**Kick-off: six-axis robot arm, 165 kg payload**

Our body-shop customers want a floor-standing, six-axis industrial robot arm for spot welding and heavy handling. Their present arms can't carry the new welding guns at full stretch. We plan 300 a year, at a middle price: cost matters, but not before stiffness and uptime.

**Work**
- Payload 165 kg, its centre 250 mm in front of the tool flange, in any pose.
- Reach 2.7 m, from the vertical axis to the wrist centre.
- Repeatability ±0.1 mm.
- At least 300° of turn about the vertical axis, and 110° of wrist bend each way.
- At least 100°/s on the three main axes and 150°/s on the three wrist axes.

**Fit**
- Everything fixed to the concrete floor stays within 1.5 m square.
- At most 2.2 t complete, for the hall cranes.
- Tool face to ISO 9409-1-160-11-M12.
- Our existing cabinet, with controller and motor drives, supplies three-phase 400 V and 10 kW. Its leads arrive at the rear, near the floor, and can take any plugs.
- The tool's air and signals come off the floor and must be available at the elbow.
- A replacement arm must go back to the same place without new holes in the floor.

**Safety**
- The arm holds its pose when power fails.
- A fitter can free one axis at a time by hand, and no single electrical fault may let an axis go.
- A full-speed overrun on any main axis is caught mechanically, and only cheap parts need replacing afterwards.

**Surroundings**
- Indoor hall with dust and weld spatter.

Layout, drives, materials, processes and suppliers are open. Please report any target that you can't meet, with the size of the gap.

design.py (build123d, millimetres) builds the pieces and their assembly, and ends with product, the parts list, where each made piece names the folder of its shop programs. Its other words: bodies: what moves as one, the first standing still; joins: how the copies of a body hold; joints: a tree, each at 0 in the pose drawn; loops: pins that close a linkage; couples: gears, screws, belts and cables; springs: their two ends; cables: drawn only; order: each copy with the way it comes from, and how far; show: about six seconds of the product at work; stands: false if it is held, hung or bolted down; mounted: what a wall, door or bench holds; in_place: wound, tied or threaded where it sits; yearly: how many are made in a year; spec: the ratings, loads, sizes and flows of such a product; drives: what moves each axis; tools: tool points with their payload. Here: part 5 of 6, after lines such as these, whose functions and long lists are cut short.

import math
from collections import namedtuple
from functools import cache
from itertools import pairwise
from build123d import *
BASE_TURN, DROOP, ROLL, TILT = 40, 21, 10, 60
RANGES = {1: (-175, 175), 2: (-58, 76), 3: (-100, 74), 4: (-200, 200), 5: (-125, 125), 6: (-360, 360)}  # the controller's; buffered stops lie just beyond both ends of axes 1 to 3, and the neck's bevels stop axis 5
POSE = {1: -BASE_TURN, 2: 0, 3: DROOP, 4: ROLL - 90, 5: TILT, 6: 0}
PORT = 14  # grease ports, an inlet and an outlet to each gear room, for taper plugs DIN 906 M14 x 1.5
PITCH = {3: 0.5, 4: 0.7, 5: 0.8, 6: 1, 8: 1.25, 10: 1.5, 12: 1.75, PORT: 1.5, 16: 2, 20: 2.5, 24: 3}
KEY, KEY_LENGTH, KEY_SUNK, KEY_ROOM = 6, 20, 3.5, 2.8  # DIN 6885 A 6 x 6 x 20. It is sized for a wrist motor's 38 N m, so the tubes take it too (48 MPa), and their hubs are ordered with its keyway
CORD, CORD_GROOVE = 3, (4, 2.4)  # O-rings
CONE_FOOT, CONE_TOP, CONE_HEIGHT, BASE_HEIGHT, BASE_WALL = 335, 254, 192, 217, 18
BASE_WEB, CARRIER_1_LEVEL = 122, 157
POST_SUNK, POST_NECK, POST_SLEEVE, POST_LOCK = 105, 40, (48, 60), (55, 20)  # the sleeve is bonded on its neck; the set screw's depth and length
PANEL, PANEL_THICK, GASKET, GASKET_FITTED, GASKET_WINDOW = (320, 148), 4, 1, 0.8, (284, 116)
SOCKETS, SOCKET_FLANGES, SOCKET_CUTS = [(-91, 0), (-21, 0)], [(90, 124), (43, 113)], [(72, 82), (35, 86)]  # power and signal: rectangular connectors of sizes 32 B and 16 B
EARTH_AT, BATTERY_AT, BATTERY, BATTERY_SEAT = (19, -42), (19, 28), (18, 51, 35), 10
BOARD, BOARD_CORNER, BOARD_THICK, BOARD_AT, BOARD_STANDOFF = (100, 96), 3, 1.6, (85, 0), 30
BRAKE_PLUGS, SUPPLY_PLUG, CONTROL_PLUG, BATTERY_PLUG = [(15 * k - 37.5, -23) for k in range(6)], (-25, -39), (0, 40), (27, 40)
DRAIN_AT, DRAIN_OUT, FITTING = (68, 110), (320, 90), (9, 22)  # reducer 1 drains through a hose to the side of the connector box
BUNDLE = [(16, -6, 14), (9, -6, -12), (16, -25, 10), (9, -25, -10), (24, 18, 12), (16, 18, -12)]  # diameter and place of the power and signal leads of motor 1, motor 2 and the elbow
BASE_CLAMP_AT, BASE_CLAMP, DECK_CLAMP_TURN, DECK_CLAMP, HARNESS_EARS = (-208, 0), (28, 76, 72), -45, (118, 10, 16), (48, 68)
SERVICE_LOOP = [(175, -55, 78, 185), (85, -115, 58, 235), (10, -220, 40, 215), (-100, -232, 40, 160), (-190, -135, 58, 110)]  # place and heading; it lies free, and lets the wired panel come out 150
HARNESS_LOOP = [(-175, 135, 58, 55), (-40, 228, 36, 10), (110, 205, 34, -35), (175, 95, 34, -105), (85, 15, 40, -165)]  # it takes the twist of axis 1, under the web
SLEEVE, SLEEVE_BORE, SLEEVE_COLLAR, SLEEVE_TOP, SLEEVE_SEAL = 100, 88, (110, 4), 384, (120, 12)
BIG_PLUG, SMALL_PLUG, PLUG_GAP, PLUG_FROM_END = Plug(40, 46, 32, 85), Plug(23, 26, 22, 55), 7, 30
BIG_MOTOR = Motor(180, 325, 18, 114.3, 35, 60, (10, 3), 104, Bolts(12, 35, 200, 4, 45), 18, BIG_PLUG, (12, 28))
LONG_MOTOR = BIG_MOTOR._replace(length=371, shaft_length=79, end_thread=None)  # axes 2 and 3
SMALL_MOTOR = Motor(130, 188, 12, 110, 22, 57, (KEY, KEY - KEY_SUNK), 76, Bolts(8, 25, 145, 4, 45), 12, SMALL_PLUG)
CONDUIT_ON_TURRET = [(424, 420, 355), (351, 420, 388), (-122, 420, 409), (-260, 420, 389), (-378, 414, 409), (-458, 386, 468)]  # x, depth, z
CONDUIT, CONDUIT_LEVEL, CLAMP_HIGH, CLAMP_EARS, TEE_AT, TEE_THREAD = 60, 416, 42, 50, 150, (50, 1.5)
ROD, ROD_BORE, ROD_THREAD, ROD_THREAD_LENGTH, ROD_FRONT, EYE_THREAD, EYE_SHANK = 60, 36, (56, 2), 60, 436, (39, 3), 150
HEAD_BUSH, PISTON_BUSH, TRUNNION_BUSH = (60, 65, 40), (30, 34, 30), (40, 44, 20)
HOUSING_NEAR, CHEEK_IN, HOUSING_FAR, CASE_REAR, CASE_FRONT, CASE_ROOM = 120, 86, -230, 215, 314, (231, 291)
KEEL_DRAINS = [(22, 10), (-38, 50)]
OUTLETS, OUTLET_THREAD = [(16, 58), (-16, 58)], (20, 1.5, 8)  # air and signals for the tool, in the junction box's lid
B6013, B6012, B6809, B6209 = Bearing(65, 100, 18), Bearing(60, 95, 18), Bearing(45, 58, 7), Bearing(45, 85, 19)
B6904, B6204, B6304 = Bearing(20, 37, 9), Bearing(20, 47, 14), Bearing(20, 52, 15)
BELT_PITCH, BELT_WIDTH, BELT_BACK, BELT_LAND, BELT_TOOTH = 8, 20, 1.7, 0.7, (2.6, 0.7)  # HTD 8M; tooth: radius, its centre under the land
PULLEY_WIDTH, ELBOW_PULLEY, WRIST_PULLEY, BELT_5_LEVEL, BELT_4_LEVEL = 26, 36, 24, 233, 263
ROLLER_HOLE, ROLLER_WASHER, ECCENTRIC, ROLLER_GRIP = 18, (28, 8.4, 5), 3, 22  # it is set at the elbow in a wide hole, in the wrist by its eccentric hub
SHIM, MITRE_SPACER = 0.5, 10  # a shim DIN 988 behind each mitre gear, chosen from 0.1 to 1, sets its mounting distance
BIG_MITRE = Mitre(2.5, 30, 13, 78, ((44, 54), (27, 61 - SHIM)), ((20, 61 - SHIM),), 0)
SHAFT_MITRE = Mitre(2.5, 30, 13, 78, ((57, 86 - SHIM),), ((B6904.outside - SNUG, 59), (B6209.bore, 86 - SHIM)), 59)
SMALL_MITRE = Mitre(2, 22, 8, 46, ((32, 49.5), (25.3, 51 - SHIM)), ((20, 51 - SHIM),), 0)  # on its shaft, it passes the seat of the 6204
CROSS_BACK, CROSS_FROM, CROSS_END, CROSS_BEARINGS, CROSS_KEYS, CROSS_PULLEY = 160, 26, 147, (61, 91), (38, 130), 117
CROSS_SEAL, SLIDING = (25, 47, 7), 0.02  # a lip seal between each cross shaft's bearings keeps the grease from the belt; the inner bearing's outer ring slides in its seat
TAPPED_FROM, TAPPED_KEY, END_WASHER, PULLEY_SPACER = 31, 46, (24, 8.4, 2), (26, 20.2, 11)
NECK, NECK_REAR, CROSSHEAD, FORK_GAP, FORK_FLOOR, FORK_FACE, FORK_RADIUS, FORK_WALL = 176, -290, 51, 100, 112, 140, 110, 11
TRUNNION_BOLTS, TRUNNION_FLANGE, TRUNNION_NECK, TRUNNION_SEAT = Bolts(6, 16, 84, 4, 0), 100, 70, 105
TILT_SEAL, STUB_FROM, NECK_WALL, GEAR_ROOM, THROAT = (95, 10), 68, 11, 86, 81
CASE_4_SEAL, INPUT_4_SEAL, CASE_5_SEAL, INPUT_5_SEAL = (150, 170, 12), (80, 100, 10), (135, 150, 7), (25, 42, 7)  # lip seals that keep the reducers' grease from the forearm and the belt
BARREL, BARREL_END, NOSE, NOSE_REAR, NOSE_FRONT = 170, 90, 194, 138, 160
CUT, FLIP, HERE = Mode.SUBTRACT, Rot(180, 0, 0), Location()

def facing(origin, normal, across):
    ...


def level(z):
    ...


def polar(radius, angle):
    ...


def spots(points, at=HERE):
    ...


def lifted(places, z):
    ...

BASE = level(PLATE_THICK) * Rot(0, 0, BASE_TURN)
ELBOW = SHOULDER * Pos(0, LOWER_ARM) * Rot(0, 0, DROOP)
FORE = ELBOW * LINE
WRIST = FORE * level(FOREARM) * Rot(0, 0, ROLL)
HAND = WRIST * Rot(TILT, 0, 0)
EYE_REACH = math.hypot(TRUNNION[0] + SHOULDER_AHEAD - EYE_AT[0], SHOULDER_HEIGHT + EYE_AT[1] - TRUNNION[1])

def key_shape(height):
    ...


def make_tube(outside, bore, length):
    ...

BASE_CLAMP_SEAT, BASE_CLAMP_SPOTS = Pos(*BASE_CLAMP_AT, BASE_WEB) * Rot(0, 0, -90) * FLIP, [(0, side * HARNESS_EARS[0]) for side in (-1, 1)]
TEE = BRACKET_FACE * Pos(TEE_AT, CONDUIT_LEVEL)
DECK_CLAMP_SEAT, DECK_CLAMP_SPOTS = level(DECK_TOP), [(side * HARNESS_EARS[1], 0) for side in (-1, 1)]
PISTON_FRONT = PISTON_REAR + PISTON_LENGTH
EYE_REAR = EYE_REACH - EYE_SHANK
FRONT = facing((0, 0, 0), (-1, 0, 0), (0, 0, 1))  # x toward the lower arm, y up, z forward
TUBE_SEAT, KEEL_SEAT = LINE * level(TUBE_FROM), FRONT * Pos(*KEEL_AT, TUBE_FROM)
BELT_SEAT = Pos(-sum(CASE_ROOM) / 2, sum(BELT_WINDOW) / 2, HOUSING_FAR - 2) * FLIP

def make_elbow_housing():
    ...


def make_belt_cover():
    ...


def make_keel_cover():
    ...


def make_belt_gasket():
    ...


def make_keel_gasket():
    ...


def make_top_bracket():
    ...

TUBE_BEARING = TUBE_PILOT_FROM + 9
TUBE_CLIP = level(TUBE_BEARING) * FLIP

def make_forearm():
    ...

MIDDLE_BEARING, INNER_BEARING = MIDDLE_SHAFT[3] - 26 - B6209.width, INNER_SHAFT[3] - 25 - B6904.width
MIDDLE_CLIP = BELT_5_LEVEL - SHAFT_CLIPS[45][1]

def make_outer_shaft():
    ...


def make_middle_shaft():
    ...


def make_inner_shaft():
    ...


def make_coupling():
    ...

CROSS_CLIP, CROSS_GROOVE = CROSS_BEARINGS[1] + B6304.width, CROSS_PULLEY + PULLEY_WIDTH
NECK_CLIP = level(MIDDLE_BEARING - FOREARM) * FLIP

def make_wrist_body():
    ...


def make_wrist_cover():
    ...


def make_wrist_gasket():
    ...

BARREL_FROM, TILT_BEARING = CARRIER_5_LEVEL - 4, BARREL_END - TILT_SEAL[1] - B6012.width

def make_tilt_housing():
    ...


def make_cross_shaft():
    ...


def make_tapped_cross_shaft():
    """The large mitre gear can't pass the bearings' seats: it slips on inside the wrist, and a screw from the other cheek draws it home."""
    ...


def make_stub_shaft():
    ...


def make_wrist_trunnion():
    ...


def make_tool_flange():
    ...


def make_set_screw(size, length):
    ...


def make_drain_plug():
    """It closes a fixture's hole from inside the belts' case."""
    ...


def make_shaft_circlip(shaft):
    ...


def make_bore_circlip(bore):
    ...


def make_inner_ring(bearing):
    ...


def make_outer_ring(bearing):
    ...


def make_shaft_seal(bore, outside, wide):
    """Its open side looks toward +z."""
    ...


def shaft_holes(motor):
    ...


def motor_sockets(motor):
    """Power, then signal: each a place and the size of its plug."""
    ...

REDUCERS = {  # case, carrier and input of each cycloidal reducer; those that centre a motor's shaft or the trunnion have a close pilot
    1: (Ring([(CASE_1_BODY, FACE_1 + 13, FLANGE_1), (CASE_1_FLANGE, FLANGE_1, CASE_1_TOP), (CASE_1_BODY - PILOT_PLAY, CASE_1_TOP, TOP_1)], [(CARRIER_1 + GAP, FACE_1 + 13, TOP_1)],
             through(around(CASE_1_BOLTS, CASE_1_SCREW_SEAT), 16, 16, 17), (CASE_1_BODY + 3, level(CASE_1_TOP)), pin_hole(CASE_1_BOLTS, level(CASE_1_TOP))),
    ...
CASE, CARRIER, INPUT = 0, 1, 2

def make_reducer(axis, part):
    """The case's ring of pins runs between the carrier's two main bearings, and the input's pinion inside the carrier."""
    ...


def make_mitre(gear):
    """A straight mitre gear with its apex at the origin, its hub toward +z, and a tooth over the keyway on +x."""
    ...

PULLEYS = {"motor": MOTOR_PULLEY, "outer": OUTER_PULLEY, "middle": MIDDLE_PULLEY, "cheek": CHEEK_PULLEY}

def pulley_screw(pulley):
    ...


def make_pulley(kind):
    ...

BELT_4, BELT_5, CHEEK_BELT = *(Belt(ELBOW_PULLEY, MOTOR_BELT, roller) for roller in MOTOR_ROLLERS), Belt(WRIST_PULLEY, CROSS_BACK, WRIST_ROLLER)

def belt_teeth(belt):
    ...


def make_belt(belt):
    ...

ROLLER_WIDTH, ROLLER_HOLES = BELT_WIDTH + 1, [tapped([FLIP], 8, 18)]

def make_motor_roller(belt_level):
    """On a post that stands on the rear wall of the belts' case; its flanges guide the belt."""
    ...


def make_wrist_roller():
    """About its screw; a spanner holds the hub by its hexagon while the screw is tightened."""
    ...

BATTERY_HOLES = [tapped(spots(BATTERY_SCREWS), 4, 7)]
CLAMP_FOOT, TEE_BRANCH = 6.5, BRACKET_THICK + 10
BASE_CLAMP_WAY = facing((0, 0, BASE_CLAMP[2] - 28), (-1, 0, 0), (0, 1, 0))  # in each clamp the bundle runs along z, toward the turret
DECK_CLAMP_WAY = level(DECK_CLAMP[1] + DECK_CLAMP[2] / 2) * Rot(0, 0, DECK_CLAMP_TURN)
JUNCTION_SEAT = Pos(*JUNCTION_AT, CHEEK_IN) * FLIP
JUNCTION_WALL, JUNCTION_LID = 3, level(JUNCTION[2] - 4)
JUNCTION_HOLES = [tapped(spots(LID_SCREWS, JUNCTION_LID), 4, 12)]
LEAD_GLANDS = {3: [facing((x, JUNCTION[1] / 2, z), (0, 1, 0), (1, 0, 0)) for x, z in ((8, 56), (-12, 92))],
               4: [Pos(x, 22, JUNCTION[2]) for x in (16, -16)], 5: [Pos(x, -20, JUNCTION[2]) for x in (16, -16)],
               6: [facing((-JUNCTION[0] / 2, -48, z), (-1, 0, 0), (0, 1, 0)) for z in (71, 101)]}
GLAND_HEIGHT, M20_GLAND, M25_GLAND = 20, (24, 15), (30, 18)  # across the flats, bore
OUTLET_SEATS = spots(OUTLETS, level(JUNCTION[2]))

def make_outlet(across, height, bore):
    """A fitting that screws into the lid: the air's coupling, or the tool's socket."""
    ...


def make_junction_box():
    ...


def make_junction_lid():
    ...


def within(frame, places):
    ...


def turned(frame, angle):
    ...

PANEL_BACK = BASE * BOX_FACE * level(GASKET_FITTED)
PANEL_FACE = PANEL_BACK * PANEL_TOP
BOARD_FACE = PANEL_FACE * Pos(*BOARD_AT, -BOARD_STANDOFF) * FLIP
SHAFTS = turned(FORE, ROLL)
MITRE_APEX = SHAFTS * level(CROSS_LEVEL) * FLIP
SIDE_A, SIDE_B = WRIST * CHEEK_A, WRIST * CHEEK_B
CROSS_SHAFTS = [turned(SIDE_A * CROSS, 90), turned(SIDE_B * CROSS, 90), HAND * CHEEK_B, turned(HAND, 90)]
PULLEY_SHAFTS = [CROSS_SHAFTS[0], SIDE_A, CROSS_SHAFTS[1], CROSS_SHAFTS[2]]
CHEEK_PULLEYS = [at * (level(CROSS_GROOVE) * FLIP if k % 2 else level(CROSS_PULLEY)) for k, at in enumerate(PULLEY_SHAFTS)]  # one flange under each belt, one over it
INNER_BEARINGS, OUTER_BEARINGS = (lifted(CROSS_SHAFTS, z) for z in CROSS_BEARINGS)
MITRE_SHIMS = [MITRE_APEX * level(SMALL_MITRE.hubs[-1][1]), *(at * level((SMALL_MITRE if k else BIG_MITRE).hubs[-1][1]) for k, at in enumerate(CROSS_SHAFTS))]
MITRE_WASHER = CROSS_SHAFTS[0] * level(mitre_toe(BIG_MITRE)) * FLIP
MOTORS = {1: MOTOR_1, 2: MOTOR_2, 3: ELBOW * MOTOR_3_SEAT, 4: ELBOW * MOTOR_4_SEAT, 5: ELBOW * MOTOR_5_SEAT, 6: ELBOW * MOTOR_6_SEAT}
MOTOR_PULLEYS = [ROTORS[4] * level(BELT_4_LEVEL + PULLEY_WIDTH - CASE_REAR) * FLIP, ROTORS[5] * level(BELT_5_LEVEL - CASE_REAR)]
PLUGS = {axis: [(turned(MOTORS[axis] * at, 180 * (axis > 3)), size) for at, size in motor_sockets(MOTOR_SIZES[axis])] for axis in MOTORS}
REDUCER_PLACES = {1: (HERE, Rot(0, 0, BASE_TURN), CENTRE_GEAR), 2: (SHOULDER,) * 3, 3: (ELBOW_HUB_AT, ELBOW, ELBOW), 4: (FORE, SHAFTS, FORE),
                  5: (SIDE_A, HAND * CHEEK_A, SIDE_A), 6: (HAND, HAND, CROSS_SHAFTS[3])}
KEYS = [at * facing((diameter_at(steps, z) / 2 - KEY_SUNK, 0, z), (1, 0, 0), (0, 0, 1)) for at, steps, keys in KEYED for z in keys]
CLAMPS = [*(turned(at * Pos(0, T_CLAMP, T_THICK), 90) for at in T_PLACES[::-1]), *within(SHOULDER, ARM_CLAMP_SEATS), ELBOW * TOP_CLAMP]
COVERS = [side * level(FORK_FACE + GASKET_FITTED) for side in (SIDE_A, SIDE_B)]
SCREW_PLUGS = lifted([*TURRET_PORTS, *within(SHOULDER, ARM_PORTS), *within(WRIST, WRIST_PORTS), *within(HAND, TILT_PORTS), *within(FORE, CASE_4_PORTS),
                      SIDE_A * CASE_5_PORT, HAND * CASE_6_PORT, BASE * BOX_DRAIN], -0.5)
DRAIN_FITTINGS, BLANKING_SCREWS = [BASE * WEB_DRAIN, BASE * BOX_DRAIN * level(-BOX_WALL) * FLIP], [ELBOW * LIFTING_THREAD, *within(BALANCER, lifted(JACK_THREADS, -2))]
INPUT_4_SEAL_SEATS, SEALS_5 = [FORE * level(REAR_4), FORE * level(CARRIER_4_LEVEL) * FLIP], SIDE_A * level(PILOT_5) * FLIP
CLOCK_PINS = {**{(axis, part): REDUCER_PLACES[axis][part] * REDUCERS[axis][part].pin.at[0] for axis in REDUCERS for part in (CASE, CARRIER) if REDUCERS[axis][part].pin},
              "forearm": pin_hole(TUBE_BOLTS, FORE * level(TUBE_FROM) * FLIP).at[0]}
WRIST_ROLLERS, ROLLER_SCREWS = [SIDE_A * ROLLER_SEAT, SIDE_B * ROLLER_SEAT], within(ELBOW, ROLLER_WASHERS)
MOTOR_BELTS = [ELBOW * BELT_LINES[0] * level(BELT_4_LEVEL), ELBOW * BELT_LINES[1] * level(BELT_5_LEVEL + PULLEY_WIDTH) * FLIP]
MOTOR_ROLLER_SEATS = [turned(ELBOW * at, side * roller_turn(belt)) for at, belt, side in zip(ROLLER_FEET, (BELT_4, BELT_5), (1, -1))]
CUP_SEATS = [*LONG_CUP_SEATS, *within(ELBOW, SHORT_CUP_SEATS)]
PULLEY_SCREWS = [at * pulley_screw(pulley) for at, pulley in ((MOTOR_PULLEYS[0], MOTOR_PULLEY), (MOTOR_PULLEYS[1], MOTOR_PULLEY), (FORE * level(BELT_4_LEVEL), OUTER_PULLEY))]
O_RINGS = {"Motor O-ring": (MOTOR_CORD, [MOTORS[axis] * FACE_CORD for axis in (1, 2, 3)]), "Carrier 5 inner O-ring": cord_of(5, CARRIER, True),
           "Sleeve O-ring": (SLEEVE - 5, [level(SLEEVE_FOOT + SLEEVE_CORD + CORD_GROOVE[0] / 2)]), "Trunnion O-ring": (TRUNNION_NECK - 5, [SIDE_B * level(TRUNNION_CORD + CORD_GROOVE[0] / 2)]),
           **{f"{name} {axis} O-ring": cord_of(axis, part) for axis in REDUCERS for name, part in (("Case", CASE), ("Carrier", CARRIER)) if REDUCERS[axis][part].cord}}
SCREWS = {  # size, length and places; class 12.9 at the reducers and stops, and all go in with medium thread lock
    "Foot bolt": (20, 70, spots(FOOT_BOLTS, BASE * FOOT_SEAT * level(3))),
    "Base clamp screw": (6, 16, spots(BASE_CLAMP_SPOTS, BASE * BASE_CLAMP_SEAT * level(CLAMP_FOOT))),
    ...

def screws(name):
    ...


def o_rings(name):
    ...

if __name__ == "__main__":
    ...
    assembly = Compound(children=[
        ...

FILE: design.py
        REDUCER_PLACES[3][INPUT] * make_reducer(3, INPUT),  # Reducer 3 input-1
        *o_rings("Case 3 O-ring"),  # Case 3 O-ring
        *o_rings("Carrier 3 O-ring"),  # Carrier 3 O-ring
        *screws("Case 3 screw"),  # Case 3 screw
        *screws("Carrier 3 screw"),  # Carrier 3 screw
        ELBOW * make_elbow_housing(),  # Elbow housing-1
        *[at * make_set_screw(12, 12) for at in BLANKING_SCREWS],  # Blanking screw
        *[at * make_drain_plug() for at in within(ELBOW, spots(KEEL_DRAINS, FRONT * level(CASE_ROOM[0])))],  # Drain plug
        ELBOW * BELT_SEAT * make_belt_gasket(),  # Belt gasket-1
        ELBOW * BELT_SEAT * level(GASKET_FITTED) * make_belt_cover(),  # Belt cover-1
        *screws("Belt cover screw"),  # Belt cover screw
        ELBOW * KEEL_SEAT * make_keel_gasket(),  # Keel gasket-1
        ELBOW * KEEL_SEAT * level(GASKET_FITTED) * make_keel_cover(),  # Keel cover-1
        *screws("Keel cover screw"),  # Keel cover screw
        ELBOW * make_top_bracket(),  # Top bracket-1
        *screws("Top bracket screw"),  # Top bracket screw
        ELBOW * JUNCTION_SEAT * make_junction_box(),  # Junction box-1
        ELBOW * JUNCTION_SEAT * make_junction_lid(),  # Junction box lid-1
        ELBOW * JUNCTION_SEAT * OUTLET_SEATS[0] * make_outlet(22, 26, 12),  # Air outlet-1
        ELBOW * JUNCTION_SEAT * OUTLET_SEATS[1] * make_outlet(23, 20, 19),  # Tool socket-1
        *screws("Junction box screw"),  # Junction box screw
        *screws("Junction lid screw"),  # Junction lid screw
        FORE * make_forearm(),  # Forearm-1
        *screws("Forearm screw"),  # Forearm screw
        FORE * make_outer_shaft(),  # Outer shaft-1
        SHAFTS * make_middle_shaft(),  # Middle shaft-1
        SHAFTS * make_inner_shaft(),  # Inner shaft-1
        SHAFTS * make_coupling(),  # Coupling-1
        *[at * key_shape(KEY) for at in KEYS],  # Key
        *[at * make_pulley("motor") for at in MOTOR_PULLEYS],  # Motor pulley
        FORE * level(BELT_4_LEVEL) * make_pulley("outer"),  # Outer shaft pulley-1
        SHAFTS * level(BELT_5_LEVEL) * make_pulley("middle"),  # Middle shaft pulley-1
        *[at * make_set_screw(6, 10) for at in PULLEY_SCREWS],  # Pulley set screw
        MOTOR_BELTS[0] * make_belt(BELT_4),  # Long motor belt-1
        MOTOR_BELTS[1] * make_belt(BELT_5),  # Motor belt-1
        MOTOR_ROLLER_SEATS[0] * make_motor_roller(BELT_4_LEVEL),  # Long roller-1
        MOTOR_ROLLER_SEATS[1] * make_motor_roller(BELT_5_LEVEL),  # Short roller-1
        *[at * make_tube(*ROLLER_WASHER) for at in ROLLER_SCREWS],  # Roller washer
        *screws("Motor roller screw"),  # Motor roller screw
        FORE * TUBE_CLIP * make_bore_circlip(100),  # Forearm circlip-1
        FORE * level(MIDDLE_CLIP + 0.1) * make_shaft_circlip(45),  # Middle shaft circlip-1
        *[at * make_inner_ring(B6013) for at in [FORE * level(TUBE_BEARING)]],  # Bearing 6013 inner ring
        *[at * make_outer_ring(B6013) for at in [FORE * level(TUBE_BEARING)]],  # Bearing 6013 outer ring
        *[at * make_inner_ring(B6012) for at in [SIDE_B * level(TILT_BEARING)]],  # Bearing 6012 inner ring
        *[at * make_outer_ring(B6012) for at in [SIDE_B * level(TILT_BEARING)]],  # Bearing 6012 outer ring
        *[at * make_inner_ring(B6809) for at in [FORE * level(BELT_4_LEVEL)]],  # Bearing 6809 inner ring
        *[at * make_outer_ring(B6809) for at in [FORE * level(BELT_4_LEVEL)]],  # Bearing 6809 outer ring
        *[at * make_inner_ring(B6209) for at in [FORE * level(MIDDLE_BEARING)]],  # Bearing 6209 inner ring
        *[at * make_outer_ring(B6209) for at in [FORE * level(MIDDLE_BEARING)]],  # Bearing 6209 outer ring
        *[at * make_inner_ring(B6904) for at in [FORE * level(INNER_BEARING)]],  # Bearing 6904 inner ring
        *[at * make_outer_ring(B6904) for at in [FORE * level(INNER_BEARING)]],  # Bearing 6904 outer ring
        *[at * make_inner_ring(B6204) for at in INNER_BEARINGS],  # Bearing 6204 inner ring
        *[at * make_outer_ring(B6204) for at in INNER_BEARINGS],  # Bearing 6204 outer ring
        *[at * make_inner_ring(B6304) for at in OUTER_BEARINGS],  # Bearing 6304 inner ring
        *[at * make_outer_ring(B6304) for at in OUTER_BEARINGS],  # Bearing 6304 outer ring
        REDUCER_PLACES[4][CASE] * make_reducer(4, CASE),  # Reducer 4 case-1
        REDUCER_PLACES[4][CARRIER] * make_reducer(4, CARRIER),  # Reducer 4 carrier-1
        REDUCER_PLACES[4][INPUT] * make_reducer(4, INPUT),  # Reducer 4 input-1
        *o_rings("Case 4 O-ring"),  # Case 4 O-ring
        *o_rings("Carrier 4 O-ring"),  # Carrier 4 O-ring
        INPUT_4_SEAL_SEATS[0] * make_shaft_seal(*CASE_4_SEAL),  # Case 4 seal-1
        *[at * make_shaft_seal(*INPUT_4_SEAL) for at in INPUT_4_SEAL_SEATS],  # Input 4 seal
        *screws("Case 4 screw"),  # Case 4 screw
        *screws("Carrier 4 screw"),  # Carrier 4 screw
        WRIST * make_wrist_body(),  # Wrist body-1
        WRIST * NECK_CLIP * make_bore_circlip(85),  # Neck circlip-1
        CROSS_SHAFTS[0] * make_tapped_cross_shaft(),  # Tapped cross shaft-1
        *[at * make_cross_shaft() for at in CROSS_SHAFTS[1:]],  # Cross shaft
        SIDE_A * make_stub_shaft(),  # Stub shaft-1
        *[at * make_bore_circlip(52) for at in lifted(CROSS_SHAFTS, CROSS_CLIP)],  # Bore circlip
        *[at * FLIP * make_shaft_seal(*CROSS_SEAL) for at in OUTER_BEARINGS[:3]],  # Cross shaft seal
        MITRE_APEX * make_mitre(SHAFT_MITRE),  # Middle shaft mitre gear-1
        CROSS_SHAFTS[0] * make_mitre(BIG_MITRE),  # Large mitre gear-1
        MITRE_WASHER * make_tube(*END_WASHER),  # Mitre washer-1
        *screws("Mitre screw"),  # Mitre screw
        MITRE_APEX * level(SHAFT_MITRE.hubs[-1][1]) * make_tube(B6209.bore + 10, B6209.bore + 0.1, SHIM),  # Middle shaft shim-1
        *[at * make_tube(B6204.bore + 8, B6204.bore + 0.06, SHIM) for at in MITRE_SHIMS],  # Mitre shim
        *[at * make_mitre(SMALL_MITRE) for at in (MITRE_APEX, *CROSS_SHAFTS[1:])],  # Small mitre gear
        *[at * make_tube(25, B6204.bore + 0.2, MITRE_SPACER) for at in lifted(CROSS_SHAFTS[1:], CROSS_BEARINGS[0] - MITRE_SPACER)],  # Mitre spacer
        *[at * make_tube(*PULLEY_SPACER) for at in lifted(CROSS_SHAFTS[:3], CROSS_CLIP)],  # Pulley spacer
        *[at * make_pulley("cheek") for at in CHEEK_PULLEYS],  # Wrist pulley
        *[at * make_shaft_circlip(20) for at in lifted(PULLEY_SHAFTS, CROSS_GROOVE)],  # Shaft circlip
        *[at * make_belt(CHEEK_BELT) for at in lifted((SIDE_A, SIDE_B), CROSS_PULLEY)],  # Wrist belt
        *[at * make_wrist_roller() for at in WRIST_ROLLERS],  # Wrist roller
        *screws("Wrist roller screw"),  # Wrist roller screw
        *[at * make_wrist_gasket() for at in lifted((SIDE_A, SIDE_B), FORK_FACE)],  # Wrist gasket
        *[at * make_wrist_cover() for at in COVERS],  # Wrist cover
        *screws("Lower cover screw"),  # Lower cover screw
        *screws("Upper cover screw"),  # Upper cover screw
        SIDE_B * make_wrist_trunnion(),  # Wrist trunnion-1
        *o_rings("Trunnion O-ring"),  # Trunnion O-ring
        *screws("Wrist trunnion screw"),  # Wrist trunnion screw
        REDUCER_PLACES[5][CASE] * make_reducer(5, CASE),  # Reducer 5 case-1
        REDUCER_PLACES[5][CARRIER] * make_reducer(5, CARRIER),  # Reducer 5 carrier-1
        REDUCER_PLACES[5][INPUT] * make_reducer(5, INPUT),  # Reducer 5 input-1
        *o_rings("Case 5 O-ring"),  # Case 5 O-ring
        *o_rings("Carrier 5 O-ring"),  # Carrier 5 O-ring
        *o_rings("Carrier 5 inner O-ring"),  # Carrier 5 inner O-ring
        SEALS_5 * make_shaft_seal(*CASE_5_SEAL),  # Case 5 seal-1
        SEALS_5 * make_shaft_seal(*INPUT_5_SEAL),  # Input 5 seal-1
        *screws("Case 5 screw"),  # Case 5 screw
        *screws("Carrier 5 screw"),  # Carrier 5 screw
        HAND * make_tilt_housing(),  # Tilt housing-1
        SIDE_B * level(BARREL_END) * FLIP * make_shaft_seal(TRUNNION_NECK, *TILT_SEAL),  # Tilt seal-1
        REDUCER_PLACES[6][CASE] * make_reducer(6, CASE),  # Reducer 6 case-1
        REDUCER_PLACES[6][CARRIER] * make_reducer(6, CARRIER),  # Reducer 6 carrier-1
        REDUCER_PLACES[6][INPUT] * make_reducer(6, INPUT),  # Reducer 6 input-1
        *o_rings("Case 6 O-ring"),  # Case 6 O-ring
        *screws("Case 6 screw"),  # Case 6 screw
        HAND * make_tool_flange(),  # Tool flange-1
        *screws("Flange screw"),  # Flange screw
    ])


# ---------------------------------------------------------------- product

def point(at, x=0, y=0, z=0):
    return [round(v, 3) for v in (at * Pos(x, y, z)).position]


def way(at, x=0, y=0, z=1):
    return [round(v, 6) for v in (at * Pos(x, y, z)).position - at.position]


def copies(*items):
    """Each item is a name (its only copy, or all screws of that name) or a name with the numbers of its copies."""
    named = [(item, *range(1, 1 + len(SCREWS[item][2]))) if item in SCREWS else (item, 1) if isinstance(item, str) else item for item in items]
    return [f"{name}-{k}" for name, *numbers in named for k in numbers]


def numbered(name, count):
    return [(name, k) for k in range(1, count + 1)]


def made(name, material, finish, *screwed):
    return {name: {"folder": name.lower().replace(" ", "_"), "material": material, "finish": finish, **({"threads": list(screwed)} if screwed else {})}}


def thread(at, d, depth, male=False, pitch=None):
    return {"male": male, "d": d, "pitch": pitch or PITCH[d], "from": point(at), "to": point(at, z=-depth)}


def threads(sets):
    return [thread(at, d, depth) for kind, places, d, depth in sets if kind == "tap" for at in places]


def bought(name, material, finish, grams, *screwed, **more):
    return {"bought": name, "material": material, "finish": finish, "grams": grams, **({"threads": list(screwed)} if screwed else {}), **more}


def plug_thread(plug, at=HERE, male=False):
    return thread(at * level(8), plug.thread, 7 + male, male, 1.5 if plug is BIG_PLUG else 1)


def lip_seal(size, grams, rubber="NBR"):
    return bought("rotary shaft seal {} x {} x {}, type A, {}".format(*size, rubber.lower()), f"rubber {rubber}", "black rubber", grams)


def motor_pieces(size, motor, name, finish, grams):
    sockets = [plug_thread(plug, at, True) for at, plug in motor_sockets(motor)]
    return {f"{size} motor stator": bought(name, "aluminium and electrical steel", finish, grams[0]), f"{size} motor rotor": bought(name, "steel", "steel", grams[1], *threads(shaft_holes(motor))),
            f"{size} motor brake": bought(name, "steel", finish, grams[2], *sockets), f"{size} motor encoder": bought(name, "aluminium", "black paint", grams[3])}


def reducer_pieces(axis, name, finish, grams):
    return {f"Reducer {axis} {part}": bought(name, "alloy steel", finish if part == "case" else "steel", mass, *threads(ring.holes))
            for part, ring, mass in zip(("case", "carrier", "input"), REDUCERS[axis], grams)}


def bearing_pieces(number, bearing, grams, seals="-2RS"):
    """All have C3 clearance, for their tight seats take some of it."""
    name = f"deep groove ball bearing {number}{seals} C3, {bearing.bore} x {bearing.outside} x {bearing.width}"
    return {f"Bearing {number} {ring} ring": bought(name, "bearing steel", "steel", round(share * grams)) for ring, share in (("inner", 0.4), ("outer", 0.6))}


def bush(size, grams):
    return bought("wrapped composite bush {} x {} x {}".format(*size), "steel strip with bronze and PTFE lining", "tin-plated steel", grams)


def pulley(kind, grams):
    wheel = PULLEYS[kind]
    flanges = ("no flange", "one flange", "two flanges")[wheel.flanges]
    return bought(f"timing pulley HTD 8M, {wheel.teeth} teeth, 20 mm belt, {flanges}, bore {wheel.bore[-1][0]}, keyway {KEY} wide", "steel C45", "blackened steel", grams,
                  *([thread(pulley_screw(wheel), 6, 10)] if wheel.screw else []))


def timing_belt(belt, grams):
    """The drives' peaks pull 780 N at most."""
    teeth = len(belt_teeth(belt))
    return bought(f"high-torque timing belt HTD 8M, aramid cord, working pull 1400 N, {BELT_WIDTH} wide, endless, {teeth * BELT_PITCH} long, {teeth} teeth", "rubber", "black rubber", grams, flexible=True)


def mitre(gear, grams):
    return bought(f"mitre gear, module {gear.module}, {gear.teeth} teeth, hardened and ground, bore {gear.bores[-1][0]}, keyway {KEY} wide", "case-hardened steel", "steel", grams)


def motor(axis, *parts):
    size, number = ("Large", 1) if axis == 1 else ("Long", axis - 1) if axis < 4 else ("Small", axis - 3)
    return [(f"{size} motor {part}", number) for part in parts or ("stator", "rotor", "brake", "encoder")]


def plugs_of(axis):
    return [("Power plug", axis), ("Motor plug", axis)] if axis < 4 else [("Motor plug", 2 * axis - 4, 2 * axis - 3)]


def mounted_motor(axis):
    return [*motor(axis, "stator", "brake", "encoder"), f"Motor {axis} screw", *plugs_of(axis), *[("Motor O-ring", axis)] * (axis < 4)]


def reducer(axis):
    return [f"Reducer {axis} {part}" for part in ("case", "carrier", "input")]


def clocking_pin(flange):
    return "Clocking pin", 1 + list(CLOCK_PINS).index(flange)


def case_of(axis):
    return [f"Reducer {axis} case", f"Case {axis} O-ring", f"Case {axis} screw", *([clocking_pin((axis, CASE))] if REDUCERS[axis][CASE].pin else [])]


def carrier_of(axis):
    return [f"Reducer {axis} carrier", f"Carrier {axis} O-ring", f"Carrier {axis} screw", clocking_pin((axis, CARRIER))]


def cup_of(k):
    return ("Long crush cup", k) if k < 3 else ("Short crush cup", k - 2)


def stops(*numbers):
    return [*map(cup_of, numbers), ("Cup screw", *numbers), ("Damper", *numbers)]


def rings(number, *numbers):
    return [(f"Bearing {number} {ring} ring", *numbers) for ring in ("inner", "outer")]


def shaft_of(k):
    return ("Cross shaft", k - 1) if k > 1 else "Tapped cross shaft"


def cross_shaft(k):
    return [shaft_of(k), ("Key", 2 * k + 5, 2 * k + 6), ("Bearing 6204 inner ring", k), ("Bearing 6304 inner ring", k), ("Mitre shim", k + 1), *[("Pulley spacer", k)] * (k < 4),
            *([("Small mitre gear", k), ("Mitre spacer", k - 1)] if k > 1 else ["Large mitre gear", "Mitre washer", "Mitre screw"])]


def hinge(name, on, moves, at, axis=(0, 0, 1), **more):
    return {"name": name, "type": "hinge", "on": on, "moves": moves, "at": point(at), "axis": way(at, *axis), **more}


def main_axis(axis, on, moves, at, direction=(0, 0, 1)):
    return hinge(f"axis {axis}", on, moves, at, direction, range=[end - POSE[axis] for end in RANGES[axis]])


def shaft(name, on, at):
    return hinge(name, on, name, at)


def couple(follows, drive, first, second, **more):
    return {"follows": follows, "drive": drive, "between": copies(first, second), **more}


def drive(axis, rated, peak, speed, **more):
    return {"joint": f"axis {axis}", "by": copies(*motor(axis, "stator", "rotor")), "rated": rated, "peak": peak, "speed": speed, "brake": True, **more}


def put(*items, along=None, travel=60):
    """A step of the assembly; along: a place whose z points the way that the copies come from."""
    names = list(items) if isinstance(items[0], str) and items[0][0] == "@" else copies(*items)
    return {"put": names, **({"from": way(along), "travel": travel} if along else {})}


def steer(item, at, *moves):
    return {**put(item), "path": [way(at, *move) for move in moves]}


def fasten(name, *numbers):
    _, length, places = SCREWS[name]
    return put((name, *numbers) if numbers else name, along=places[0], travel=length + 4)


def fasten_in_pairs(name):
    return [fasten(name, k, k + 1) for k in range(1, len(SCREWS[name][2]), 2)]


def seal(name, number=1):
    return put((name, number), along=O_RINGS[name][1][number - 1], travel=10)


def key(*numbers):
    return put(("Key", *numbers), along=KEYS[numbers[0] - 1], travel=5)


def group(name, *steps):
    return {"group": name, "steps": list(steps)}


def drive_pin(flange):
    return put(clocking_pin(flange), along=CLOCK_PINS[flange], travel=14)


def pinned_reducer(axis, *steps):
    return group(f"reducer {axis}", put(*reducer(axis)), *(drive_pin((axis, part)) for part in (CASE, CARRIER) if REDUCERS[axis][part].pin), *steps)


def cross_group(k):
    """Bearings and small mitre gear are pressed on at the bench; the seal slips onto its collar back first."""
    at, geared = CROSS_SHAFTS[k - 1], k > 1
    return group(f"cross shaft {k}", put(shaft_of(k)), put(*rings(6304, k), along=at), *[put(("Pulley spacer", k), along=at), put(("Cross shaft seal", k), along=at * FLIP)] * (k < 4), put(*rings(6204, k), along=at * FLIP),
                 *[put(("Mitre spacer", k - 1), along=at * FLIP)] * geared, put(("Mitre shim", k + 1), along=at * FLIP), key(2 * k + 5, 2 * k + 6), *[put(("Small mitre gear", k), along=at * FLIP)] * geared)


def fit_motor(axis, *extras):
    return [group(f"motor {axis}", put(*motor(axis)), *([seal("Motor O-ring", axis)] if axis < 4 else []), *extras), put(f"@motor {axis}", along=MOTORS[axis] * FLIP, travel=130),
            fasten(f"Motor {axis} screw"), *(steer(item, PLUGS[axis][0][0], (0, 0, 12), *[(300, 0, 0)] * (axis == 6)) for item in plugs_of(axis))]


def fit_stops(*numbers):
    return [put(item, along=CUP_SEATS[k - 1], travel=travel) for k in numbers for item, travel in ((cup_of(k), 10), (("Cup screw", k), 85), (("Damper", k), 16))]


def plugs(*numbers):
    return put(("Screw plug", *numbers), along=SCREW_PLUGS[numbers[0] - 1], travel=14)


def cable(d, *stations, finish="black rubber"):
    """Stations (body, place) or (body, place, direction); without a direction it runs on smoothly between its neighbours."""
    at = [Vector(*station[1]) for station in stations]
    smooth = lambda k: ((at[k] - at[k - 1]).normalized() if k else Vector()) + ((at[k + 1] - at[k]).normalized() if k + 1 < len(at) else Vector())
    return {"d": d, "finish": finish, "through": [[body, list(place), given[0] if given else [round(v, 4) for v in smooth(k).normalized()]] for k, (body, place, *given) in enumerate(stations)]}


def on(body, frame, *points):
    return [(body, point(frame, *p)) for p in points]


def plug_end(body, axis, signal):
    at, size = PLUGS[axis][signal]
    return body, point(at, size.length, 0, size.out), way(at, -1, 0, 0)


def through_clamp(body, k, sense):
    return body, point(CLAMPS[k], z=CLAMP_HIGH), way(CLAMPS[k], 0, sense, 0)


def harness_places():
    """The bundle's way: the service loop, the base's clamp, a free loop under the web, the sleeve and the deck's clamp; its lay turns evenly between the clamps."""
    service, loop = ([BASE * facing((x, y, z), (*polar(1, heading), 0), (*polar(1, heading + 90), 0)) for x, y, z, heading in run] for run in (SERVICE_LOOP, HARNESS_LOOP))
    sleeve = HARNESS_LOOP[-1][3] + 90
    free, lay = [*loop, BASE * level(BASE_WEB) * Rot(0, 0, sleeve)], DECK_CLAMP_TURN - BASE_TURN - sleeve
    return [*(("base", at) for at in service), *(("base", BASE * BASE_CLAMP_SEAT * BASE_CLAMP_WAY * level(side * BASE_CLAMP[0] / 2)) for side in (-1, 1)),
            *(("base", turned(at, lay * k / (len(free) + 1))) for k, at in enumerate(free, 1)),
            *(("turret", DECK_CLAMP_SEAT * DECK_CLAMP_WAY * level(side * DECK_CLAMP[2] / 2)) for side in (-1, 1))]


def riser(k, points, end):
    """Lead k of the bundle, from its socket through both clamps, and on over the turret."""
    (d, x, y), signal = BUNDLE[k], k % 2
    tail = PANEL_FACE * (Pos(SOCKETS[1][0], -16 * (k // 2)) if signal else Pos(SOCKETS[0][0] - x, -20)) * level(-24) * FLIP
    return cable(d, ("base", point(tail), way(tail)), *on("base", BASE, (CONE_TOP + 22, (SOCKETS[signal][0] + SERVICE_LOOP[0][1]) / 2 - x * (1 - signal / 2), 96 - 12 * signal)),
                 *((body, point(at, x, y), way(at)) for body, at in harness_places()), *on("turret", HERE, *points), end)


def motor_lead(axis, signal, *points):
    gland = ELBOW * JUNCTION_SEAT * LEAD_GLANDS[axis][signal]
    return cable(9 if signal else 16 if axis == 3 else 12, ("forearm", point(gland, z=-JUNCTION_WALL), way(gland)), ("forearm", point(gland, z=GLAND_HEIGHT - 6), way(gland)),
                 *on("forearm", ELBOW, *points), plug_end("forearm", axis, signal))


def board_lead(d, plug, socket, pin):
    x, y = SOCKETS[socket][0] + pin[0], pin[1]
    return cable(d, ("base", point(BOARD_FACE, *plug, 11), way(BOARD_FACE)), *on("base", PANEL_FACE, ((x + BOARD_AT[0] + plug[0]) / 2, (y - plug[1]) / 2, -74 - 14 * (1 - socket))),
                 ("base", point(PANEL_FACE, x, y, -24), way(PANEL_FACE)), finish="red plastic")


def battery_lead(side, finish):
    return cable(1.6, ("base", point(PANEL_BACK, BATTERY_AT[0] - 2 * side, BATTERY_AT[1], -BATTERY_SEAT - BATTERY[2]), way(BOARD_FACE)), *on("base", BOARD_FACE, (-20, 5 + side, 40 - 2 * side)),
                 ("base", point(BOARD_FACE, BATTERY_PLUG[0] + side, BATTERY_PLUG[1], 9), way(PANEL_FACE)), finish=finish)


def tee_end(y):
    return "turret", point(TEE, 0, y, 10), way(TEE)


WHITE, IRON, ALLOY, BLACK = "white paint", "ductile iron", "alloy steel 42CrMo4", "blackened steel"
RATIOS = {1: -112 / 3, 2: 165, 3: 141, 4: 101, 5: -105, 6: 63}
CONDUIT_REAR = Vector(CONDUIT_ON_TURRET[0][0], -CONDUIT_ON_TURRET[0][1], CONDUIT_ON_TURRET[0][2])
BACK, LOWER = FORE * FLIP, FLIP
CROSS_HOUSINGS = "Wrist body", "Wrist body", "Wrist trunnion", "Tilt housing"

SCREW_FINISH = {**dict.fromkeys(("Foot bolt", "Outer trunnion screw", "Inner trunnion screw", "Eye pin screw", "Eye clamp screw", "Keel cover screw", "Case 6 screw", "Flange screw"), BLACK),
                **dict.fromkeys(("Carrier 2 screw", "Case 3 screw", "Head screw", "Forearm screw", "Lower cover screw", "Upper cover screw"), WHITE)}

product = {
    "name": "Six-axis industrial robot arm, 165 kg payload",
    "yearly": 300,
    "pieces": {
        **made("Floor plate", "mild steel S235", "#3a3b3d paint"), **made("Base", IRON, WHITE), **made("Stop post", "structural steel S355", BLACK), **made("Post bush", ALLOY, BLACK), **made("Button guard", "aluminium 5052-H32", WHITE),
        **made("Connector panel", "mild steel S235", "zinc steel"), **made("Panel gasket", "rubber NBR", "black rubber"), **made("Brake board", "FR4", "green plastic"),
        **made("Cable sleeve", "steel C45", "steel"), **made("Centre gear", ALLOY, "steel"), **made("Pinion", ALLOY, "steel"),
        **made("Turret", IRON, WHITE), **made("T bracket", "mild steel S235", "#4a4a4c paint"), **made("Rating plate", "aluminium 5052-H32", "#38383a paint"),
        **made("Lower arm", IRON, WHITE), **made("Arm cover", "aluminium 5052-H32", WHITE), **made("Stop dog", "steel C45", WHITE),
        **made("Long crush cup", "mild steel S235", BLACK), **made("Short crush cup", "mild steel S235", BLACK),
        **made("Balancer shell", IRON, WHITE), **made("Balancer head", "steel C45", WHITE), **made("Guide rod", "steel C45", "chrome"),
        **made("Piston", "steel C45", "steel", thread(level(PISTON_FRONT), ROD_THREAD[0], ROD_THREAD_LENGTH - 1, False, ROD_THREAD[1])),
        **made("Piston rod", "steel C45", "chrome", thread(level(PISTON_FRONT - 4), ROD_THREAD[0], ROD_THREAD_LENGTH - 4, True, ROD_THREAD[1])),
        **made("Outer spring", "spring steel", BLACK), **made("Middle spring", "spring steel", BLACK), **made("Inner spring", "spring steel", BLACK),
        **made("Trunnion pin", ALLOY, BLACK), **made("Eye pin", ALLOY, BLACK), **made("Eye sleeve", ALLOY, BLACK),
        **made("Elbow housing", IRON, WHITE), **made("Belt cover", "aluminium 5052-H32", WHITE), **made("Keel cover", "aluminium 5052-H32", WHITE),
        **made("Belt gasket", "rubber NBR", "black rubber"), **made("Keel gasket", "rubber NBR", "black rubber"),
        **made("Top bracket", "mild steel S235", "#6a6a6c paint"), **made("Forearm", IRON, WHITE),
        **made("Outer shaft", ALLOY, "steel"), **made("Middle shaft", ALLOY, "steel"), **made("Inner shaft", ALLOY, "steel"), **made("Coupling", ALLOY, "steel"),
        **made("Wrist body", "cast steel", WHITE), **made("Wrist cover", "aluminium A356", WHITE), **made("Wrist gasket", "rubber NBR", "black rubber"),
        **made("Cross shaft", ALLOY, "steel"), **made("Tapped cross shaft", ALLOY, "steel"), **made("Stub shaft", ALLOY, "steel"), **made("Wrist trunnion", ALLOY, "steel"),
        **made("Tilt housing", "cast steel", WHITE), **made("Tool flange", ALLOY, BLACK),
        **motor_pieces("Large", BIG_MOTOR, "AC servo motor 400 V 5.5 kW, 35 N m, 180 flange, with 24 V 72 N m brake and absolute encoder", "#d8d8d8 paint", (19000, 8000, 5000, 600)),
        **motor_pieces("Long", LONG_MOTOR, "AC servo motor 400 V 7.5 kW, 48 N m, 180 flange, with 24 V 72 N m brake and absolute encoder", "#d8d8d8 paint", (23000, 10000, 5400, 600)),
        **motor_pieces("Small", SMALL_MOTOR, "AC servo motor 400 V 2.3 kW, 15 N m, 130 flange, with 24 V 20 N m brake and absolute encoder", "black paint", (5800, 2300, 1700, 250)),
        **reducer_pieces(1, "hollow cycloidal reducer, 4900 N m, ratio 37.33, with main bearings", "steel", (32000, 46000, 7000)),
        **reducer_pieces(2, "cycloidal reducer, 6400 N m, ratio 165, with main bearings", "steel", (21000, 51000, 3000)),
        **reducer_pieces(3, "cycloidal reducer, 4900 N m, ratio 141, with main bearings", "steel", (24000, 27500, 2600)),
        **reducer_pieces(4, "hollow cycloidal reducer, 1100 N m, ratio 101, with main bearings", BLACK, (10000, 8000, 2500)),
        **reducer_pieces(5, "cycloidal reducer, 1000 N m, ratio 105, with main bearings", BLACK, (6500, 7000, 500)),
        **reducer_pieces(6, "cycloidal reducer, 600 N m, ratio 63, with main bearings", BLACK, (4200, 5800, 750)),
        **bearing_pieces(6013, B6013, 440), **bearing_pieces(6012, B6012, 420), **bearing_pieces(6809, B6809, 40), **bearing_pieces(6209, B6209, 410),
        **bearing_pieces(6904, B6904, 38), **bearing_pieces(6204, B6204, 106, seals=""), **bearing_pieces(6304, B6304, 145),
        "Head bush": bush(HEAD_BUSH, 147), "Piston bush": bush(PISTON_BUSH, 45), "Trunnion bush": bush(TRUNNION_BUSH, 40),
        "Rod end": bought("rod end SA 40, male M39 x 3, with spherical plain bearing", "steel", "zinc steel", 1900, thread(level(ROD_FRONT - EYE_REACH), EYE_THREAD[0], ROD_FRONT - EYE_REAR, True, EYE_THREAD[1])),
        "Eye spacer": bought("spacer sleeve 40.2 x 48 x 20", "steel", "zinc steel", 85), "Mitre spacer": bought("spacer sleeve 20.2 x 25 x 10", "steel", "steel", 13),
        "Pulley spacer": bought("spacer sleeve 20.2 x 26 x 11", "steel", "steel", 18), "Mitre washer": bought("large or penny washer ISO7093 M8, 24 x 2, zinc steel", "steel", "zinc steel", 6.2),
        "Mitre shim": bought("shim ring 20 x 28 x 0.5, steel, DIN 988", "steel", "steel", 1.2), "Middle shaft shim": bought("shim ring 45 x 55 x 0.5, steel, DIN 988", "steel", "steel", 3),
        "Clocking pin": bought("slotted spring pin ISO 8752 8 x 20, heavy duty", "spring steel", BLACK, 4.5),
        "Motor pulley": pulley("motor", 1320), "Outer shaft pulley": pulley("outer", 1000), "Middle shaft pulley": pulley("middle", 930), "Wrist pulley": pulley("cheek", 450),
        "Long motor belt": timing_belt(BELT_4, 60), "Motor belt": timing_belt(BELT_5, 58), "Wrist belt": timing_belt(CHEEK_BELT, 50),
        "Long roller": bought("toothed tension roller HTD 8M, 22 teeth, flanged, on a post, 58 high, tapped M8", "steel", "steel", 520, *threads(ROLLER_HOLES)),
        "Short roller": bought("toothed tension roller HTD 8M, 22 teeth, flanged, on a post, 28 high, tapped M8", "steel", "steel", 360, *threads(ROLLER_HOLES)),
        "Wrist roller": bought("toothed tension roller HTD 8M, 22 teeth, on an eccentric hub, for an M8 screw", "steel", "steel", 250),
        "Roller washer": bought("heavy clamping washer 8.4 x 28 x 5, hardened", "steel", BLACK, 22),
        "Middle shaft mitre gear": mitre(SHAFT_MITRE, 620), "Large mitre gear": mitre(BIG_MITRE, 500), "Small mitre gear": mitre(SMALL_MITRE, 160),
        "Key": bought("parallel key DIN6885 A 6 x 6 x 20, steel C45", "steel C45", "bright steel", 5.3),
        "Shaft circlip": bought("shaft circlip DIN 471 20 x 1.2, groove 19 x 1.3", "spring steel", BLACK, 1.3),
        "Middle shaft circlip": bought("shaft circlip DIN 471 45 x 1.75, groove 42.5 x 1.85", "spring steel", BLACK, 7.5),
        "Bore circlip": bought("bore circlip DIN 472 52 x 2, groove 55 x 2.15", "spring steel", BLACK, 8.8),
        "Neck circlip": bought("bore circlip DIN 472 85 x 3, groove 88.5 x 3.15", "spring steel", BLACK, 35),
        "Forearm circlip": bought("bore circlip DIN 472 100 x 3, groove 103.5 x 3.15", "spring steel", BLACK, 43),
        "Sleeve seal": lip_seal((SLEEVE, *SLEEVE_SEAL), 91), "Tilt seal": lip_seal((TRUNNION_NECK, *TILT_SEAL), 52), "Case 4 seal": lip_seal(CASE_4_SEAL, 125),
        "Case 5 seal": lip_seal(CASE_5_SEAL, 55),
        # These run at the motors' speed: 12.3 m/s at reducer 4, 3.9 m/s on the wrist's shafts, whose tracks are hardened and plunge-ground.
        "Input 4 seal": lip_seal(INPUT_4_SEAL, 66, "FKM"), "Input 5 seal": lip_seal(INPUT_5_SEAL, 14, "FKM"), "Cross shaft seal": lip_seal(CROSS_SEAL, 18, "FKM"),
        "Sleeve grommet": bought("edge grommet for an 88 mm tube, with a bead", "rubber", "black rubber", 20),
        "Post sleeve": bought("buffer sleeve 40 x 48 x 60, polyurethane 90 Shore A", "polyurethane", "black plastic", 40),
        "Drain plug": bought("push-in plug for a 9 mm hole, head 14 mm", "rubber NBR", "black rubber", 1.2),
        "Damper": bought("stop buffer 31 x 15, polyurethane 90 Shore A on a steel plate", "polyurethane", "#6e6e70 plastic", 25),
        "Drain fitting": bought("push-in fitting M14 x 1.5, 10 mm tube, straight", "brass", "nickel", 28, thread(HERE, PORT, FITTING[0], True)),
        "Screw plug": bought("taper screw plug DIN906 M14x1.5, steel, hexagon socket 7", "mild steel S235", "zinc steel", 9.4, thread(HERE, PORT, 10, True)),
        "Blanking screw": {"bought": "ISO4026 M12x12"},  # they keep the threads for a lifting eye and the balancer's jack screws clean
        "Post screw": {"bought": f"ISO4026 M8x{POST_LOCK[1]}"}, "Guard standoff": {"bought": "STANDOFF M4x16"},
        "Diamond pin": bought("diamond locating pin 12 x 50, shank p6, hardened", "steel", "steel", 42),
        "Dog dowel": bought("hardened dowel pin ISO 8734 25 m6 x 60", "bearing steel", "steel", 228),
        "Anchor": bought("floor anchor M20 with nut and washer", "steel", BLACK, 220),
        "Dowel": {"bought": "ISO2338 12x50"}, "Top clamp nut": {"bought": "ISO7040 M6"}, "Foot washer": {"bought": "ISO7089 M20", "finish": BLACK}, "Standoff": {"bought": "STANDOFF M3x30"},
        "Pinion washer": bought("extra large washer ISO 7094 M12, 44 x 4", "steel", "zinc steel", 43),
        "Rod set screw": {"bought": "ISO4026 M8x10"}, "Pulley set screw": {"bought": "ISO4026 M6x10"}, "Earth nut": {"bought": "ISO4032 M8"},
        "Brake release button": bought("push button M7, one normally open gold-plated contact, 24 V 1 A", "plastic and brass", "black plastic", 4, thread(level(3), 7, 3 + PANEL_THICK, True, 0.75)),
        "Button nut": bought("panel nut M7 x 0.75", "brass", "nickel", 1, thread(level(2), 7, 2, False, 0.75)),
        "Power socket": bought("heavy-duty rectangular connector, size 32 B, bulkhead housing, 10 x 70 A + 10 x 40 A + earth, 690 V, with strain-relief frame", "die-cast aluminium", "grey paint", 620),
        "Signal socket": bought("heavy-duty rectangular connector, size 16 B, bulkhead housing, 72 x 10 A + earth, 250 V, with strain-relief frame", "die-cast aluminium", "grey paint", 240),
        "Encoder battery": bought("lithium battery pack 3.6 V 7.2 Ah, primary, with diode and fuse", "plastic", "black plastic", 55),
        "Battery holder": bought("snap-in holder for an 18 x 51 x 35 pack, with two M4 brass inserts", "PA6", "black plastic", 22, *threads(BATTERY_HOLES)),
        "Earth lug": bought("crimp cable lug M8, 16 mm2", "copper, tinned", "tin", 7),
        "Motor plug": bought("circular connector M23, angled cable plug, keyed, 630 V 30 A", "zinc", "black plastic", 110, plug_thread(SMALL_PLUG)),
        "Power plug": bought("circular connector M40, angled cable plug, keyed, 630 V 70 A", "zinc", "black plastic", 390, plug_thread(BIG_PLUG)),
        "Air outlet": bought("bulkhead coupling M20 x 1.5 for 12 mm air hose, 10 bar", "brass", "nickel", 60, thread(HERE, OUTLET_THREAD[0], OUTLET_THREAD[2], True, OUTLET_THREAD[1])),
        "Tool socket": bought("circular connector M23, panel socket, keyed, 12 x 8 A, thread M20 x 1.5", "zinc", "nickel", 35, thread(HERE, OUTLET_THREAD[0], OUTLET_THREAD[2], True, OUTLET_THREAD[1])),
        "Base clamp": bought("split cable clamp for six leads, block with rubber inserts and steel sleeves in its screw holes", "PA6", "black plastic", 160),
        "Deck clamp": bought("split cable clamp for six leads, bridge with rubber inserts and steel sleeves in its screw holes", "PA6", "black plastic", 190),
        "Conduit clamp": bought("conduit clamp for 60 mm corrugated tube, with steel sleeves in its screw holes", "PA6", "black plastic", 120),
        "Conduit tee": bought("conduit tee for 60 mm corrugated tube, branch M50 x 1.5, 40 long", "PA6", "black plastic", 110, thread(HERE, TEE_THREAD[0], TEE_BRANCH, True, TEE_THREAD[1])),
        "Tee nut": bought("gland lock nut M50 x 1.5", "PA6", "black plastic", 12, thread(level(8), TEE_THREAD[0], 8, False, TEE_THREAD[1])),
        "Junction box": bought("junction box 150 x 78 x 120 with terminals and cable glands, IP65", "die-cast aluminium", "black paint", 750, *threads(JUNCTION_HOLES)),
        "Junction box lid": bought("junction box 150 x 78 x 120 with terminals and cable glands, IP65", "die-cast aluminium", "black paint", 120,
                                   *(thread(at, OUTLET_THREAD[0], 4, False, OUTLET_THREAD[1]) for at in OUTLET_SEATS)),
        **{name: {"bought": f"ORING {bore}x{CORD}"} for name, (bore, _) in O_RINGS.items()},
        **{name: {"bought": f"ISO4762 M{size}x{length}", "finish": SCREW_FINISH.get(name, "zinc steel")} for name, (size, length, _) in SCREWS.items()}},
    "bodies": {
        "base": copies("Floor plate", "Base"),
        "turret": copies("Turret", "Sleeve seal", "Deck clamp", "Deck clamp screw", *case_of(1), *case_of(2), *mounted_motor(1), *mounted_motor(2), *stops(1, 2), ("Screw plug", 1, 2, 3), ("T bracket", 1, 2), "T bracket screw",
                         ("Conduit clamp", 1, 2), "Turret clamp screw", "Conduit tee", "Tee nut", "Rating plate", "Rating plate screw", ("Trunnion pin", 1, 2), "Outer trunnion screw", "Inner trunnion screw"),
        "centre gear": copies("Reducer 1 input", "Centre gear", "Gear screw"),
        "rotor 1": copies(*motor(1, "rotor"), "Pinion", "Pinion washer", "Pinion screw"),
        "lower arm": copies("Lower arm", *carrier_of(2), *case_of(3), ("Arm cover", 1, 2), "Arm cover screw", "Stop dog", "Dog dowel", "Dog screw", ("Screw plug", 4, 5, 6), ("Conduit clamp", 3, 4), "Arm clamp screw",
                            "Eye pin", "Eye pin screw", "Eye spacer", "Eye sleeve", "Eye clamp screw"),
        "rotor 2": copies(*motor(2, "rotor"), "Reducer 2 input"),
        "balancer": copies("Balancer shell", "Balancer head", "Head screw", "Head bush", "Guide rod", ("Trunnion bush", 1, 2), "Outer spring", "Middle spring", "Inner spring", ("Blanking screw", 2, 3)),
        "balancer rod": copies("Piston", "Piston bush", "Piston rod", "Rod end", ("Rod set screw", 1, 2)),
        "forearm": copies("Elbow housing", *carrier_of(3), *(item for axis in (3, 4, 5, 6) for item in mounted_motor(axis)), *stops(3, 4), "Blanking screw", "Belt cover", "Belt cover screw",
                          "Belt gasket", "Keel gasket", ("Drain plug", 1, 2), "Keel cover", "Keel cover screw", "Top bracket", "Top bracket screw", ("Conduit clamp", 5), "Top clamp screw", ("Top clamp nut", 1, 2), "Junction box", "Junction box lid", "Junction box screw",
                          "Junction lid screw", "Air outlet", "Tool socket", "Forearm", "Forearm screw", clocking_pin("forearm"), *case_of(4), "Case 4 seal", ("Screw plug", 11, 12),
                          "Bearing 6013 outer ring", "Forearm circlip", "Long motor belt", "Motor belt", "Long roller", "Short roller", ("Roller washer", 1, 2), "Motor roller screw"),
        "rotor 3": copies(*motor(3, "rotor"), "Reducer 3 input"),
        "outer shaft": copies("Outer shaft", ("Key", 1, 2), "Reducer 4 input", "Outer shaft pulley", ("Pulley set screw", 3), "Bearing 6013 inner ring", "Bearing 6809 outer ring"),
        "rotor 4": copies(*motor(4, "rotor"), "Motor pulley", "Pulley set screw"),
        "wrist": copies("Wrist body", *carrier_of(4), ("Input 4 seal", 1, 2), *case_of(5), "Case 5 seal", "Bearing 6209 outer ring", "Neck circlip",
                        ("Bearing 6204 outer ring", 1, 2, 3), ("Bearing 6304 outer ring", 1, 2, 3), ("Bore circlip", 1, 2, 3), ("Cross shaft seal", 1, 2, 3), "Wrist trunnion",
                        "Wrist trunnion screw", "Bearing 6012 inner ring", ("Wrist belt", 1, 2), ("Wrist roller", 1, 2), "Wrist roller screw", "Trunnion O-ring", ("Screw plug", 7, 8, 13),
                        ("Wrist gasket", 1, 2), ("Wrist cover", 1, 2), "Lower cover screw", "Upper cover screw"),
        "stub shaft": copies("Stub shaft", ("Key", 15, 16), "Reducer 5 input", ("Wrist pulley", 2), ("Shaft circlip", 2)),
        "cross shaft 1": copies(*cross_shaft(1), "Wrist pulley", "Shaft circlip"),
        "middle shaft": copies("Middle shaft", ("Key", 3, 4), "Middle shaft mitre gear", "Middle shaft shim", "Middle shaft pulley", "Middle shaft circlip",
                               "Bearing 6809 inner ring", "Bearing 6209 inner ring", "Bearing 6904 outer ring"),
        "rotor 5": copies(*motor(5, "rotor"), ("Motor pulley", 2), ("Pulley set screw", 2)),
        "hand": copies("Tilt housing", *carrier_of(5), "Carrier 5 inner O-ring", "Input 5 seal", *case_of(6), "Tilt seal", ("Screw plug", 9, 10, 14), "Bearing 6012 outer ring",
                       ("Bearing 6204 outer ring", 4), ("Bearing 6304 outer ring", 4), ("Bore circlip", 4)),
        "cross shaft 4": copies(*cross_shaft(4), "Reducer 6 input"),
        "cross shaft 3": copies(*cross_shaft(3), ("Wrist pulley", 4), ("Shaft circlip", 4)),
        "cross shaft 2": copies(*cross_shaft(2), ("Wrist pulley", 3), ("Shaft circlip", 3)),
        "inner shaft": copies("Inner shaft", ("Key", 5, 6), "Small mitre gear", "Mitre shim", "Bearing 6904 inner ring", "Coupling", *motor(6, "rotor")),
        "flange": copies("Tool flange", "Reducer 6 carrier", "Flange screw", clocking_pin((6, CARRIER)))},
    "joins": [[*copies(a, b), "press"] for a, b in [
        ("Dowel", "Floor plate"), ("Diamond pin", "Floor plate"), ("Dog dowel", "Stop dog"), *((("Standoff", k), "Connector panel") for k in range(1, 5)), ("Cable sleeve", "Base"), ("Post bush", "Base"), *((("Drain plug", k), "Elbow housing") for k in (1, 2)), ("Sleeve seal", "Turret"), ("Tilt seal", "Tilt housing"),
        ("Guide rod", "Balancer shell"), *((("Trunnion bush", k), "Balancer shell") for k in (1, 2)), ("Head bush", "Balancer head"), ("Piston bush", "Piston"), ("Coupling", "Inner shaft"),
        *((("Guard standoff", k), "Connector panel") for k in (1, 2)),
        *((clocking_pin(flange), "Forearm" if flange == "forearm" else reducer(flange[0])[flange[1]]) for flange in CLOCK_PINS),
        ("Case 4 seal", "Reducer 4 case"), *((("Input 4 seal", k), "Reducer 4 carrier") for k in (1, 2)), ("Case 5 seal", "Reducer 5 case"), ("Input 5 seal", "Reducer 5 carrier"),
        ("Bearing 6013 outer ring", "Forearm"), ("Bearing 6013 inner ring", "Outer shaft"), ("Bearing 6012 outer ring", "Tilt housing"), ("Bearing 6012 inner ring", "Wrist trunnion"),
        ("Bearing 6809 outer ring", "Outer shaft pulley"), ("Bearing 6809 inner ring", "Middle shaft"), ("Bearing 6209 outer ring", "Wrist body"), ("Bearing 6209 inner ring", "Middle shaft"),
        ("Bearing 6904 outer ring", "Middle shaft mitre gear"), ("Bearing 6904 inner ring", "Inner shaft"),
        *(((f"Bearing {number} inner ring", k), shaft_of(k)) for number in (6204, 6304) for k in range(1, 5)),
        *zip(numbered("Bearing 6304 outer ring", 4), CROSS_HOUSINGS), *zip(numbered("Cross shaft seal", 3), CROSS_HOUSINGS),
        ("Middle shaft mitre gear", "Middle shaft"), ("Small mitre gear", "Inner shaft"), *((("Small mitre gear", k), shaft_of(k)) for k in (2, 3, 4)),
        ("Stub shaft", "Reducer 5 input")]] + [[*copies(a, b), "snap"] for a, b in [
        ("Middle shaft circlip", "Middle shaft"), ("Neck circlip", "Wrist body"), ("Forearm circlip", "Forearm"), ("Encoder battery", "Battery holder"),
        *((("Sleeve grommet", k), "Cable sleeve") for k in (1, 2)), *zip(numbered("Bore circlip", 4), CROSS_HOUSINGS),
        *zip(numbered("Shaft circlip", 4), (shaft_of(1), "Stub shaft", shaft_of(2), shaft_of(3)))]] + [[*copies(a, b), "glue"] for a, b in [
        ("Post sleeve", "Stop post"), *((("Damper", k), cup_of(k)) for k in range(1, 5))]],
